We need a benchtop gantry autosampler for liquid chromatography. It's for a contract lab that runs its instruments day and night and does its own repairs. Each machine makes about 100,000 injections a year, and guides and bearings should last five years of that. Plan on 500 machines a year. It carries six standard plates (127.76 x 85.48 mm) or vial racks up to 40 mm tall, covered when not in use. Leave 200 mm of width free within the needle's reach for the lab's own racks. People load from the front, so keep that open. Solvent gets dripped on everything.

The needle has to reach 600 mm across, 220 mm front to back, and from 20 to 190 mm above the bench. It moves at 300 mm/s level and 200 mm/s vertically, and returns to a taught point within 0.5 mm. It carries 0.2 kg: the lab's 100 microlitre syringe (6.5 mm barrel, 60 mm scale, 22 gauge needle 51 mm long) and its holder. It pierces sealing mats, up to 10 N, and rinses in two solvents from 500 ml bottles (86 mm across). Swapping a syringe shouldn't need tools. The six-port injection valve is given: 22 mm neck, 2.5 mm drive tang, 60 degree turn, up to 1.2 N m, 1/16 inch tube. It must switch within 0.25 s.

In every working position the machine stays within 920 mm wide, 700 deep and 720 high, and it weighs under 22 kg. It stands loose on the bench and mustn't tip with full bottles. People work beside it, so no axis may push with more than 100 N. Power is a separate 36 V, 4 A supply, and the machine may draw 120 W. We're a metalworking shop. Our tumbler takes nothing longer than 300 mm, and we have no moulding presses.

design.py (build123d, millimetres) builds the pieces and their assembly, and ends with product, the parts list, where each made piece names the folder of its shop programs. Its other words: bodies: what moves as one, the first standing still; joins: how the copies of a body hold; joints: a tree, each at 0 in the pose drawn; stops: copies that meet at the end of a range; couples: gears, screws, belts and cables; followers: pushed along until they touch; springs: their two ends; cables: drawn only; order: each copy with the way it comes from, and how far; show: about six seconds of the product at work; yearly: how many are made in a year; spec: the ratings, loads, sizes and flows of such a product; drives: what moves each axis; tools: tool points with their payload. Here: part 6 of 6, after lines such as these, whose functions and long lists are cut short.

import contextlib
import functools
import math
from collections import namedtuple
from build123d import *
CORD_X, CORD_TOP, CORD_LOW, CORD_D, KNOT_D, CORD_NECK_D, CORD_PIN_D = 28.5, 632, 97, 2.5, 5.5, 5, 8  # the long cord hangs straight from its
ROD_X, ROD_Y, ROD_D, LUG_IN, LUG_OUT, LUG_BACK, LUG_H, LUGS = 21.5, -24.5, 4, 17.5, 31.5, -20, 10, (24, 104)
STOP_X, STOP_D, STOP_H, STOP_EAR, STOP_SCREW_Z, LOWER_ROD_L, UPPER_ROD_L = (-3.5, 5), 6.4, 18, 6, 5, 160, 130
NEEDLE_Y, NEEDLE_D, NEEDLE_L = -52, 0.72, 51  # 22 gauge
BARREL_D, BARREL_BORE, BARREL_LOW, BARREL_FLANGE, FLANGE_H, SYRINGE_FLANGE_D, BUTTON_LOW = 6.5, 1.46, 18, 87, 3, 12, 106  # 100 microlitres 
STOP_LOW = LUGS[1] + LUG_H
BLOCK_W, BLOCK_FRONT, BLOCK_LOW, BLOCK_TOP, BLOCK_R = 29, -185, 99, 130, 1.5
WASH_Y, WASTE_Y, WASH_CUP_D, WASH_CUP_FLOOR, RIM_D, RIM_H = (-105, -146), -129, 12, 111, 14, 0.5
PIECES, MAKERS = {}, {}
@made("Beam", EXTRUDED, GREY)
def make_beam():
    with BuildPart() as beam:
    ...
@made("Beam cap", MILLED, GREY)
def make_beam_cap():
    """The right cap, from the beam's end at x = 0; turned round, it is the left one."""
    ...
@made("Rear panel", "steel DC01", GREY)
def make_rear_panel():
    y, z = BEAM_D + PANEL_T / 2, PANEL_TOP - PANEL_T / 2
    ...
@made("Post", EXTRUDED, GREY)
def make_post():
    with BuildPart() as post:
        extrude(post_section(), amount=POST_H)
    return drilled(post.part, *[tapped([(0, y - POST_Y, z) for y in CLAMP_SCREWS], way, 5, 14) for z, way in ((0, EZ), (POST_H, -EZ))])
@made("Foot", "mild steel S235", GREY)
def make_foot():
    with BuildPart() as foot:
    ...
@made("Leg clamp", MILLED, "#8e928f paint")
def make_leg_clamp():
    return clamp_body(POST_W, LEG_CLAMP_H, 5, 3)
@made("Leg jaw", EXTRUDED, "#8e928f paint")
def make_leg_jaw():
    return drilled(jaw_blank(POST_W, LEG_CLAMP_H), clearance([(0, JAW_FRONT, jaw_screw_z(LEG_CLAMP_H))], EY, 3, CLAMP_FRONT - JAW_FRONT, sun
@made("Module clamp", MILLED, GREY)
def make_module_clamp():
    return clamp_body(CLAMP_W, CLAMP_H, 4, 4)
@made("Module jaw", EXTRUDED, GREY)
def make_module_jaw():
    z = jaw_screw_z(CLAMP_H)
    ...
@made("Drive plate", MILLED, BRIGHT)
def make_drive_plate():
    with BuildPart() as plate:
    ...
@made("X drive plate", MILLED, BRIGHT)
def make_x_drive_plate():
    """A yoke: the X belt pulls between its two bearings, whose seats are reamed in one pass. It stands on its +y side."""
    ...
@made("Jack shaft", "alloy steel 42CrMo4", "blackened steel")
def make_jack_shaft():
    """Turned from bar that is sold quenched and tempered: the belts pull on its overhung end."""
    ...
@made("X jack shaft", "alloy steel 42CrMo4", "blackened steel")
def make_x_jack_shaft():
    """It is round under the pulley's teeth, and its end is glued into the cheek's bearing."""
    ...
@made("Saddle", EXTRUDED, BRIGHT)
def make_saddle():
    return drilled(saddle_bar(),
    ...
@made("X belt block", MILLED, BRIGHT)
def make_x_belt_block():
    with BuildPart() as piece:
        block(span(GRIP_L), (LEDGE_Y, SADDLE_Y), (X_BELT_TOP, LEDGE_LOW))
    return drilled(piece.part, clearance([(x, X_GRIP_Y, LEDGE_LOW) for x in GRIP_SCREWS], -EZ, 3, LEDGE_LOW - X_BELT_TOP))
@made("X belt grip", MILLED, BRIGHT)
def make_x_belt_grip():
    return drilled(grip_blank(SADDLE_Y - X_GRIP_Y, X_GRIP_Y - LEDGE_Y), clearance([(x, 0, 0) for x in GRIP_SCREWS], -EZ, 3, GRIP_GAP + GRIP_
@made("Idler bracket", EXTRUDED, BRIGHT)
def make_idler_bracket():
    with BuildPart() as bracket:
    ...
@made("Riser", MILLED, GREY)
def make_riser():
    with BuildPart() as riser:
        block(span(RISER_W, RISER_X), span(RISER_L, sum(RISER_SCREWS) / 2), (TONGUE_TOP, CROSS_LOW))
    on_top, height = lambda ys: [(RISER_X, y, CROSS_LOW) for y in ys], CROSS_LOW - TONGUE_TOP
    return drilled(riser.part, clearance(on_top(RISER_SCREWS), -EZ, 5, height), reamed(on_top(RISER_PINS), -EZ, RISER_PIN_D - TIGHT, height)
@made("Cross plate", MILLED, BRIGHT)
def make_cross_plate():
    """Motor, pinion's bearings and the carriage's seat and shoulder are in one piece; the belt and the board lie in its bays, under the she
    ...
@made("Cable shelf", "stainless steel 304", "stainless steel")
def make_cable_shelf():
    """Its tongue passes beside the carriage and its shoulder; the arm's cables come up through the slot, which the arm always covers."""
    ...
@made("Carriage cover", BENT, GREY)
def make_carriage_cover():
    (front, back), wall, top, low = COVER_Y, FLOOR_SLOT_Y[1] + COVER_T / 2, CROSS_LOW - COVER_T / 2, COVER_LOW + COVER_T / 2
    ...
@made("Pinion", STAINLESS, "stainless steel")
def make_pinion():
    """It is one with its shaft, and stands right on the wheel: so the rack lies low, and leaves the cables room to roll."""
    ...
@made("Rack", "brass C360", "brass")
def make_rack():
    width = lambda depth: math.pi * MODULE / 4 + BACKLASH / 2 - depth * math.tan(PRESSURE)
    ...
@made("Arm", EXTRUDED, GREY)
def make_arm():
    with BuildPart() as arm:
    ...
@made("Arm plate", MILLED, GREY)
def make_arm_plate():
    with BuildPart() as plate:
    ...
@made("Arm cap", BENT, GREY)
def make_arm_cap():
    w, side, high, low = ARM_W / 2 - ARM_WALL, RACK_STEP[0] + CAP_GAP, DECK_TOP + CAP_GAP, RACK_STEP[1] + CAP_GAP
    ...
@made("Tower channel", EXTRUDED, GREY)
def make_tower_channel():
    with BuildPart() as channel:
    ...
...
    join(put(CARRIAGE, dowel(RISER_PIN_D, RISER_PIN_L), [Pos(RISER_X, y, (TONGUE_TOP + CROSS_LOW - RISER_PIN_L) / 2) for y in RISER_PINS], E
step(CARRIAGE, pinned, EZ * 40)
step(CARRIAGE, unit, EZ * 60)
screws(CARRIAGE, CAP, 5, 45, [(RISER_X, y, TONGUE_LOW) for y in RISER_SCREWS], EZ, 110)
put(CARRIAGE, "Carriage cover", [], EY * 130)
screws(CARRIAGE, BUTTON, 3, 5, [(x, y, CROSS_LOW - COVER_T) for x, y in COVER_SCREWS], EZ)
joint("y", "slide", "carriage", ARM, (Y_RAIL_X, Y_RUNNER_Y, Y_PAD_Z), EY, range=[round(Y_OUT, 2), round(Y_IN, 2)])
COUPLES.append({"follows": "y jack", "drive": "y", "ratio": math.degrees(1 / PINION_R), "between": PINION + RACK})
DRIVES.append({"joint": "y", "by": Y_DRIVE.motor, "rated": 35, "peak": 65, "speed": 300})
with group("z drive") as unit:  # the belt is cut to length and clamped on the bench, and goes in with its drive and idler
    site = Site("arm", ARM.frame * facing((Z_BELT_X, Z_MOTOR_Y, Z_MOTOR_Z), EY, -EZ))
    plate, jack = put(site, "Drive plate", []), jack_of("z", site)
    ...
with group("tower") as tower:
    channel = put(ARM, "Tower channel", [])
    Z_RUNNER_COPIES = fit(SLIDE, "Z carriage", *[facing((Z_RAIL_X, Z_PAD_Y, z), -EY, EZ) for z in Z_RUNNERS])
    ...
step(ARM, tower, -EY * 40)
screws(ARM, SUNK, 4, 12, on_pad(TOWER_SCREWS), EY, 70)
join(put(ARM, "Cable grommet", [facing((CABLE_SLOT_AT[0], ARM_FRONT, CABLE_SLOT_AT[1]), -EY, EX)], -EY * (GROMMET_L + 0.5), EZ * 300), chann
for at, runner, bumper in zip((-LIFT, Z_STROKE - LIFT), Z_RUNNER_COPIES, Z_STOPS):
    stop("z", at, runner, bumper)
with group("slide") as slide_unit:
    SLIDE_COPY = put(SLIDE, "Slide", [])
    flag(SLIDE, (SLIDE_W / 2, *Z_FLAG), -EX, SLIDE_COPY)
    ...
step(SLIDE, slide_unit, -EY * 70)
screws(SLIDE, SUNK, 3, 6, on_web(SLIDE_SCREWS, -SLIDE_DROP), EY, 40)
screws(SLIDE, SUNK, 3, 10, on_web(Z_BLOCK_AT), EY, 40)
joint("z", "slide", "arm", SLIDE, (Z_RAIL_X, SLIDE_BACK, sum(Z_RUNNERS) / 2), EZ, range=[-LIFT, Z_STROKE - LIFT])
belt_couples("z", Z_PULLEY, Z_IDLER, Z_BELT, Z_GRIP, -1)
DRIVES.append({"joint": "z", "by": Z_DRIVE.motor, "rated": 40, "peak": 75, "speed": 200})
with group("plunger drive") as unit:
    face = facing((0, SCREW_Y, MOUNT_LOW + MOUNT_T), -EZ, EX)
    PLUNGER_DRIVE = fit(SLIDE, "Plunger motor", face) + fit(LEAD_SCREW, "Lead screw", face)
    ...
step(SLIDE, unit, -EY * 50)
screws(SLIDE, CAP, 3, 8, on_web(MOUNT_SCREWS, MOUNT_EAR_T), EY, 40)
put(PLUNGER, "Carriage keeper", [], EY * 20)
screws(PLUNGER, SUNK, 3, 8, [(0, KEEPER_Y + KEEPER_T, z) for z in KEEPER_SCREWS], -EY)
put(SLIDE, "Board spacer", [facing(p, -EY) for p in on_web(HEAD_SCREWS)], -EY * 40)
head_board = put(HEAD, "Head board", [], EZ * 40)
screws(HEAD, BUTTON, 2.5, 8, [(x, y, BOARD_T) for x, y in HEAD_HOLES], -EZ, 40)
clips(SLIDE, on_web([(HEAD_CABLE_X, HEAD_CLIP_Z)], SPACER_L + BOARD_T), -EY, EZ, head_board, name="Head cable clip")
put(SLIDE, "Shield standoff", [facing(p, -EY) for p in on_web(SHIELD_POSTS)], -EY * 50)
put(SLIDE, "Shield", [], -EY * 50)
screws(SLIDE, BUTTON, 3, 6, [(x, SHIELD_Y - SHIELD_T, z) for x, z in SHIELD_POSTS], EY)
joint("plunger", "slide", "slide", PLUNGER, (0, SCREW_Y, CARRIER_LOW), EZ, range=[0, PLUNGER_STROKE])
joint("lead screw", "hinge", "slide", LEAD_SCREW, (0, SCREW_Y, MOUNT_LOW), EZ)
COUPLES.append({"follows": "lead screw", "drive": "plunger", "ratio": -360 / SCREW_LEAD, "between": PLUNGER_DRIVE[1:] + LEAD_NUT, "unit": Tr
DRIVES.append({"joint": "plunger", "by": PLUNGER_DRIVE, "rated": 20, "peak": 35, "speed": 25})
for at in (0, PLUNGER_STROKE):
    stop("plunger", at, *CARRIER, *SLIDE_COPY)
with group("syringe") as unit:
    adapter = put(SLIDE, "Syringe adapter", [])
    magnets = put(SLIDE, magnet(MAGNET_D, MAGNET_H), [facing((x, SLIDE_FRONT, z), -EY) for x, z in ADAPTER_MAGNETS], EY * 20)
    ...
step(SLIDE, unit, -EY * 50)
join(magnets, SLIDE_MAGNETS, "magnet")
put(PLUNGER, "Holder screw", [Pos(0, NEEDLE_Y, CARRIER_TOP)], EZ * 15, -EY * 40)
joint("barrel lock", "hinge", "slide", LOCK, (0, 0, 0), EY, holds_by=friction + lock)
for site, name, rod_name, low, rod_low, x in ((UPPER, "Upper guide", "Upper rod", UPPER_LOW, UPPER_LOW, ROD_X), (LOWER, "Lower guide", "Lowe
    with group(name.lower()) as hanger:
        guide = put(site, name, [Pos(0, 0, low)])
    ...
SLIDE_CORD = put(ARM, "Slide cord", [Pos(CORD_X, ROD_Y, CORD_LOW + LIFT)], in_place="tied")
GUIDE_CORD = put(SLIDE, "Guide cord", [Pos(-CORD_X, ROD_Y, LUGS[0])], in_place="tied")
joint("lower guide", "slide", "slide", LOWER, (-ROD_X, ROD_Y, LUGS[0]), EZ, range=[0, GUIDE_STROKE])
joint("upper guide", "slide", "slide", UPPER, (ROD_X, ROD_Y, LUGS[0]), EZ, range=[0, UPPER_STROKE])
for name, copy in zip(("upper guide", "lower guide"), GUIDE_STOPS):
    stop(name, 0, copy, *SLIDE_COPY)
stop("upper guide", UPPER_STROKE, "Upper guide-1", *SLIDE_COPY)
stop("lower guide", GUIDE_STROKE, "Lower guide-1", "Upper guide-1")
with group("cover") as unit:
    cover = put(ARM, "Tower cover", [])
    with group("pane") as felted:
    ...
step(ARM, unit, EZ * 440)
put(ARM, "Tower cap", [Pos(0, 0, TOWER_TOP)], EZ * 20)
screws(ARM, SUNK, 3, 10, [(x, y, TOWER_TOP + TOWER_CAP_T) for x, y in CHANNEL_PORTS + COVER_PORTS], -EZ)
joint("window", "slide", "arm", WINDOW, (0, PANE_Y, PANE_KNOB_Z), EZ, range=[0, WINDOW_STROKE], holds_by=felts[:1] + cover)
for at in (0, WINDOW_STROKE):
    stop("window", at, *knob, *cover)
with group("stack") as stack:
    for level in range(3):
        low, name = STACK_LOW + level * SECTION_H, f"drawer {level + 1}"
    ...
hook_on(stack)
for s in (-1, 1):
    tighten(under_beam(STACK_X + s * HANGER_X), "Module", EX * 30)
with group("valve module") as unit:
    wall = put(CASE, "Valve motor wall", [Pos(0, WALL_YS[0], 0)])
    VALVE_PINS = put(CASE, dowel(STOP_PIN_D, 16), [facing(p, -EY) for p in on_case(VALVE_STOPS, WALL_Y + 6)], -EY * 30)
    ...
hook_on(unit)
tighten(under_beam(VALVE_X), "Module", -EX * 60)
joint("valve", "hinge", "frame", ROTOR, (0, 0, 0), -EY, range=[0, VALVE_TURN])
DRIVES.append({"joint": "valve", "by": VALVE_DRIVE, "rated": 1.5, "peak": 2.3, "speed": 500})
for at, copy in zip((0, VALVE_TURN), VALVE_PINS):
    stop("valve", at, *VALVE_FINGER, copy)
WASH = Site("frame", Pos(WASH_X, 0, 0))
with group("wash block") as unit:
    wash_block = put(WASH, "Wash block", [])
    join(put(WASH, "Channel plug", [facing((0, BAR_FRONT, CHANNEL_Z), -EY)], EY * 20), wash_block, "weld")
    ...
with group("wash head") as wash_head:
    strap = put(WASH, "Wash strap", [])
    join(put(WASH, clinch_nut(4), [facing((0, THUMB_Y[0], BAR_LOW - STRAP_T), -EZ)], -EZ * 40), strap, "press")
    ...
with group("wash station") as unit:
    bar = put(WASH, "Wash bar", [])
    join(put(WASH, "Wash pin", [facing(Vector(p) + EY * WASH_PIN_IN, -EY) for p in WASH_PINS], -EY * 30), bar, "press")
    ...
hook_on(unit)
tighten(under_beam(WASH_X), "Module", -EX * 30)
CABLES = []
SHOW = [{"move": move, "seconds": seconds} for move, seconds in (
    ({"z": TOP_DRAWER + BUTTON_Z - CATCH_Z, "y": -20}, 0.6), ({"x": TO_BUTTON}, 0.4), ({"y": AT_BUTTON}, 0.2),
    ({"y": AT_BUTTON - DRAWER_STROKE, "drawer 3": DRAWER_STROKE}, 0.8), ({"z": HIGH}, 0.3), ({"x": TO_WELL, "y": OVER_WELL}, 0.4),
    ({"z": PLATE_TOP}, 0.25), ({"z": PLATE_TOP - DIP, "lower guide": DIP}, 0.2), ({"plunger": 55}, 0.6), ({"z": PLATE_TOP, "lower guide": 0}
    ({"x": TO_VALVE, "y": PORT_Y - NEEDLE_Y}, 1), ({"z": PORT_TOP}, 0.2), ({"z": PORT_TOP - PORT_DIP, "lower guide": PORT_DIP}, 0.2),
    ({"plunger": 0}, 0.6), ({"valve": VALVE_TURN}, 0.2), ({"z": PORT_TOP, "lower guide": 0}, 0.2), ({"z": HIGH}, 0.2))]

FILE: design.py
def copies(name):
    return [place * MAKERS[name]() for place in PLACES[name]]


if __name__ == "__main__":
    assembly = Compound(children=[
        *copies("Beam"),  # Beam
        *copies("X carriage"),  # X carriage
        *copies("X rail"),  # X rail
        *copies("Cap screw M3x8"),  # Cap screw M3x8
        *copies("X drive plate"),  # X drive plate
        *copies("Bearing outer ring"),  # Bearing outer ring
        *copies("Bearing inner ring"),  # Bearing inner ring
        *copies("Wheel spacer"),  # Wheel spacer
        *copies("Stage wheel"),  # Stage wheel
        *copies("X pulley"),  # X pulley
        *copies("X jack shaft"),  # X jack shaft
        *copies("Set screw M3x5"),  # Set screw M3x5
        *copies("Set screw M3x12"),  # Set screw M3x12
        *copies("Axis motor"),  # Axis motor
        *copies("Axis rotor"),  # Axis rotor
        *copies("Motor pulley"),  # Motor pulley
        *copies("Axis encoder"),  # Axis encoder
        *copies("Button screw M3x6"),  # Button screw M3x6
        *copies("Stage belt"),  # Stage belt
        *copies("Home sensor"),  # Home sensor
        *copies("Countersunk screw M3x10"),  # Countersunk screw M3x10
        *copies("Idler bracket"),  # Idler bracket
        *copies("X idler"),  # X idler
        *copies("X idler hub"),  # X idler hub
        *copies("Button screw M3x18"),  # Button screw M3x18
        *copies("Washer M4"),  # Washer M4
        *copies("Cap screw M4x12"),  # Cap screw M4x12
        *copies("Button screw M4x12"),  # Button screw M4x12
        *copies("Cable clip"),  # Cable clip
        *copies("Fold clip"),  # Fold clip
        *copies("Saddle"),  # Saddle
        *copies("Magnet 4x3"),  # Magnet 4x3
        *copies("X belt block"),  # X belt block
        *copies("X belt grip"),  # X belt grip
        *copies("X belt"),  # X belt
        *copies("Rear panel"),  # Rear panel
        *copies("Board standoff"),  # Board standoff
        *copies("Wash socket"),  # Wash socket
        *copies("Socket nut"),  # Socket nut
        *copies("Socket"),  # Socket
        *copies("Stop socket"),  # Stop socket
        *copies("Power socket"),  # Power socket
        *copies("Power socket nut"),  # Power socket nut
        *copies("Interface socket"),  # Interface socket
        *copies("Serial socket"),  # Serial socket
        *copies("Jack post"),  # Jack post
        *copies("Status lamp"),  # Status lamp
        *copies("Control board"),  # Control board
        *copies("Processor board"),  # Processor board
        *copies("Button screw M3x8"),  # Button screw M3x8
        *copies("Wash plug"),  # Wash plug
        *copies("Plug"),  # Plug
        *copies("Stop plug"),  # Stop plug
        *copies("Power plug"),  # Power plug
        *copies("Beam cap"),  # Beam cap
        *copies("Bumper"),  # Bumper
        *copies("Cap screw M3x16"),  # Cap screw M3x16
        *copies("Guard knob"),  # Guard knob
        *copies("Stop box"),  # Stop box
        *copies("Stop button"),  # Stop button
        *copies("Post"),  # Post
        *copies("Foot"),  # Foot
        *copies("Countersunk screw M5x20"),  # Countersunk screw M5x20
        *copies("Leg clamp"),  # Leg clamp
        *copies("Leg jaw"),  # Leg jaw
        *copies("Countersunk screw M3x12"),  # Countersunk screw M3x12
        *copies("Cross plate"),  # Cross plate
        *copies("Cable bush 8x10"),  # Cable bush 8x10
        *copies("Lead clip"),  # Lead clip
        *copies("Pinion"),  # Pinion
        *copies("E-clip"),  # E-clip
        *copies("Board spacer"),  # Board spacer
        *copies("Carriage board"),  # Carriage board
        *copies("Button screw M2.5x8"),  # Button screw M2.5x8
        *copies("Cable shelf"),  # Cable shelf
        *copies("Shelf screw"),  # Shelf screw
        *copies("Arm"),  # Arm
        *copies("Y carriage"),  # Y carriage
        *copies("Y rail"),  # Y rail
        *copies("Cap screw M3x10"),  # Cap screw M3x10
        *copies("Rack"),  # Rack
        *copies("Arm plate"),  # Arm plate
        *copies("Stop pad"),  # Stop pad
        *copies("Dowel 3x10"),  # Dowel 3x10
        *copies("Arm cap"),  # Arm cap
        *copies("Cap screw M3x25"),  # Cap screw M3x25
        *copies("Riser"),  # Riser
        *copies("Dowel 4x40"),  # Dowel 4x40
        *copies("Cap screw M5x45"),  # Cap screw M5x45
        *copies("Carriage cover"),  # Carriage cover
        *copies("Button screw M3x5"),  # Button screw M3x5
        *copies("Drive plate"),  # Drive plate
        *copies("Jack shaft"),  # Jack shaft
        *copies("Z pulley"),  # Z pulley
        *copies("Z idler"),  # Z idler
        *copies("Z idler hub"),  # Z idler hub
        *copies("Button screw M3x16"),  # Button screw M3x16
        *copies("Washer M3"),  # Washer M3
        *copies("Z belt"),  # Z belt
        *copies("Z belt block"),  # Z belt block
        *copies("Z belt grip"),  # Z belt grip
        *copies("Button screw M3x10"),  # Button screw M3x10
        *copies("Tower channel"),  # Tower channel
        *copies("Z carriage"),  # Z carriage
        *copies("Z rail"),  # Z rail
        *copies("Dowel 3x12"),  # Dowel 3x12
        *copies("Stop sleeve"),  # Stop sleeve
        *copies("Cord pin"),  # Cord pin
        *copies("Tower board"),  # Tower board
        *copies("Drive spacer"),  # Drive spacer
        *copies("Rear spacer"),  # Rear spacer
        *copies("Cable guide"),  # Cable guide
        *copies("Guide standoff"),  # Guide standoff
        *copies("Front spacer"),  # Front spacer
        *copies("Cap screw M3x35"),  # Cap screw M3x35
        *copies("Cable stay"),  # Cable stay
        *copies("Head cable clip"),  # Head cable clip
        *copies("Lock nut"),  # Lock nut
        *copies("Countersunk screw M4x12"),  # Countersunk screw M4x12
        *copies("Cable grommet"),  # Cable grommet
        *copies("Slide"),  # Slide
        *copies("Rod bush"),  # Rod bush
        *copies("Magnet 8x3"),  # Magnet 8x3
        *copies("Depth sensor"),  # Depth sensor
        *copies("Cap screw M2.5x6"),  # Cap screw M2.5x6
        *copies("Sensor housing"),  # Sensor housing
        *copies("Guide sensor"),  # Guide sensor
        *copies("Cap screw M2.5x10"),  # Cap screw M2.5x10
        *copies("Countersunk screw M3x6"),  # Countersunk screw M3x6
        *copies("Plunger motor"),  # Plunger motor
        *copies("Lead screw"),  # Lead screw
        *copies("Lead nut"),  # Lead nut
        *copies("Plunger encoder"),  # Plunger encoder
        *copies("Motor mount"),  # Motor mount
        *copies("Cap screw M2x10"),  # Cap screw M2x10
        *copies("Plunger carriage"),  # Plunger carriage
        *copies("Cap screw M2x20"),  # Cap screw M2x20
        *copies("Carriage keeper"),  # Carriage keeper
        *copies("Countersunk screw M3x8"),  # Countersunk screw M3x8
        *copies("Head board"),  # Head board
        *copies("Shield standoff"),  # Shield standoff
        *copies("Shield"),  # Shield
        *copies("Syringe adapter"),  # Syringe adapter
        *copies("Dowel 2.5x8"),  # Dowel 2.5x8
        *copies("Syringe barrel"),  # Syringe barrel
        *copies("Syringe needle"),  # Syringe needle
        *copies("Syringe flange"),  # Syringe flange
        *copies("Syringe plunger"),  # Syringe plunger
        *copies("Plunger button"),  # Plunger button
        *copies("Friction ring"),  # Friction ring
        *copies("Barrel lock"),  # Barrel lock
        *copies("Plunger holder"),  # Plunger holder
        *copies("Stem screw"),  # Stem screw
        *copies("Holder screw"),  # Holder screw
        *copies("Upper guide"),  # Upper guide
        *copies("Upper rod"),  # Upper rod
        *copies("Guide stop"),  # Guide stop
        *copies("Set screw M2.5x3"),  # Set screw M2.5x3
        *copies("Lower guide"),  # Lower guide
        *copies("Lower rod"),  # Lower rod
        *copies("Second rod"),  # Second rod
        *copies("Magnet 6x3"),  # Magnet 6x3
        *copies("Slide cord"),  # Slide cord
        *copies("Guide cord"),  # Guide cord
        *copies("Tower cover"),  # Tower cover
        *copies("Window"),  # Window
        *copies("Window felt"),  # Window felt
        *copies("Window knob"),  # Window knob
        *copies("Tower cap"),  # Tower cap
        *copies("Stack section"),  # Stack section
        *copies("Dowel 3x6"),  # Dowel 3x6
        *copies("Drawer magnet"),  # Drawer magnet
        *copies("Tray"),  # Tray
        *copies("Locating stud"),  # Locating stud
        *copies("Clinch nut M3"),  # Clinch nut M3
        *copies("Drawer striker"),  # Drawer striker
        *copies("Cap screw M3x4"),  # Cap screw M3x4
        *copies("Guide roller"),  # Guide roller
        *copies("Roller screw"),  # Roller screw
        *copies("Roller"),  # Roller
        *copies("Plate rest"),  # Plate rest
        *copies("Microplate"),  # Microplate
        *copies("Drawer front"),  # Drawer front
        *copies("Catch button"),  # Catch button
        *copies("Teach button"),  # Teach button
        *copies("Button screw M4x8"),  # Button screw M4x8
        *copies("Stack back"),  # Stack back
        *copies("Stack spacer"),  # Stack spacer
        *copies("Module clamp"),  # Module clamp
        *copies("Countersunk screw M4x30"),  # Countersunk screw M4x30
        *copies("Module jaw"),  # Module jaw
        *copies("Button screw M4x10"),  # Button screw M4x10
        *copies("Valve motor wall"),  # Valve motor wall
        *copies("Dowel 5x16"),  # Dowel 5x16
        *copies("Valve motor"),  # Valve motor
        *copies("Valve motor shaft"),  # Valve motor shaft
        *copies("Cap screw M3x12"),  # Cap screw M3x12
        *copies("Valve coupling"),  # Valve coupling
        *copies("Set screw M5x6"),  # Set screw M5x6
        *copies("Valve lid"),  # Valve lid
        *copies("Valve face"),  # Valve face
        *copies("Tube rod"),  # Tube rod
        *copies("Valve rear wall"),  # Valve rear wall
        *copies("Cord grip"),  # Cord grip
        *copies("Valve cover"),  # Valve cover
        *copies("Valve collar"),  # Valve collar
        *copies("Valve body"),  # Valve body
        *copies("Valve rotor"),  # Valve rotor
        *copies("Cap screw M3x20"),  # Cap screw M3x20
        *copies("Needle seal"),  # Needle seal
        *copies("Port guide"),  # Port guide
        *copies("Tube nut"),  # Tube nut
        *copies("Countersunk screw M4x25"),  # Countersunk screw M4x25
        *copies("Wash block"),  # Wash block
        *copies("Channel plug"),  # Channel plug
        *copies("Sleeve ring"),  # Sleeve ring
        *copies("Drain gasket"),  # Drain gasket
        *copies("Drain barb"),  # Drain barb
        *copies("Wash strap"),  # Wash strap
        *copies("Clinch nut M4"),  # Clinch nut M4
        *copies("Solenoid head"),  # Solenoid head
        *copies("Solenoid coil"),  # Solenoid coil
        *copies("Solenoid inlet"),  # Solenoid inlet
        *copies("Button screw M2.5x5"),  # Button screw M2.5x5
        *copies("Wash spacer"),  # Wash spacer
        *copies("Wash sleeve"),  # Wash sleeve
        *copies("Thumb screw M4x40"),  # Thumb screw M4x40
        *copies("Wash bar"),  # Wash bar
        *copies("Wash pin"),  # Wash pin
        *copies("P-clip"),  # P-clip
        *copies("Wash post"),  # Wash post
        *copies("Countersunk screw M4x20"),  # Countersunk screw M4x20
        *copies("Thumb screw M4x14"),  # Thumb screw M4x14
        *copies("Bottle shelf"),  # Bottle shelf
        *copies("Shelf standoff"),  # Shelf standoff
        *copies("Bottle ring"),  # Bottle ring
        *copies("Bottle"),  # Bottle
        *copies("Bottle cap"),  # Bottle cap
        *copies("Cap plug"),  # Cap plug
        *copies("Cap vent"),  # Cap vent
        *copies("Stopcock"),  # Stopcock
        *copies("Outlet nut"),  # Outlet nut
    ])

product = {
    "name": "HTS PAL gantry autosampler",
    "yearly": 500,
    "pieces": PIECES,
    "bodies": BODIES,
    "joins": JOINS,
    "joints": JOINTS,
    "stops": STOPS,
    "couples": COUPLES,
    "followers": [{"joint": "upper guide", "between": ["Upper guide-1", "Lower guide-1"], "toward": -1}],
    "springs": [
        {"copy": GUIDE_CORD[0], "from": ["slide", point(SLIDE, (-CORD_X, ROD_Y, LUGS[0]))], "to": ["lower guide", point(SLIDE, (-CORD_X, ROD_Y, STOP_LOW + STOP_H))]},
        {"copy": SLIDE_CORD[0], "from": ["slide", point(SLIDE, (CORD_X, ROD_Y, CORD_LOW))], "to": ["arm", point(ARM, (CORD_X, ROD_Y, CORD_TOP))]},
    ],
    "drives": DRIVES,
    "tools": [{"on": "Syringe needle-1", "at": point(SLIDE, (0, NEEDLE_Y, BARREL_LOW - NEEDLE_L)), "payload_kg": 0.2}],
    # Rails: 36 V 4 A from the separate supply at the power socket, through a 3.15 A fuse and Q1 against reversal; 5 V from a step-down converter behind a 0.5 A fuse, and 3.3 V from that.
    # Each 5 V branch that leaves the control board (X, arm, link, valve, stop), the terminal's and the wash's 36 V have a PTC. Each of the four round sockets takes its own plug alone.
    # Motor rail: 36 V behind relay K1 and the soft-start switch Q2, both fed through the stop socket and the stop button's break contact: open, it cuts every drive.
    # The controller U7 reads the voltage behind each, counts the five encoders in its timers, and makes the step pulses there: 72 kHz at most.
    # Each encoder's and switch's line is driven from the board beside it by a buffer (the switches have pull-ups there), and reaches U7 through 1 k, 1 nF and a Schmitt trigger.
    # The home switches of X, Y and Z only tell which turn of the motor it is (13 to 15 mm a turn): zero is the encoder's index pulse at the taught distance from the switch, to one count of 0.004 mm.
    # X motor, encoder and home switch: driver U2 (1.2 A) and the inputs beside it, by three leads in the beam.
    # Y motor (U3, 1.2 A), encoder and home switch: a 14-way flat cable to the carriage board, and three leads from there.
    # Z motor (U4, 1.2 A), encoder and home switch: two more 14-way cables to the carriage board, two from there to the tower board, and three leads.
    # Plunger motor (U5, 0.6 A), its encoder, guide sensor and depth sensor: the same cables, a 20-way one on to the head board, and four leads.
    # Valve motor (bridge U6, pulsed to 24 V, held to 1.6 A) and its encoder: valve socket and cable. Solenoids (Q4, Q5, pulsed to 24 V, 0.11 A): wash socket and cable.
    # The processor board takes 5 V and its bus from the link cable, and serves host, terminal, lamp and the interface: a ready input and the contacts inject and start.
    "cables": CABLES,
    "order": STEPS[0],
    "show": SHOW,
    "spec": {"grams": 17100, "size": [868, 470, 635], "volts": 36, "watts": 120,
             "flows": [{"of": "water", "bar": 0.01, "bore": 2, "in": point(WASH, (4.5, WASH_Y[0], BLOCK_TOP - 5)), "out": point(WASH, (0, WASTE_Y, BLOCK_LOW - BARB_L + 2))}]},
}
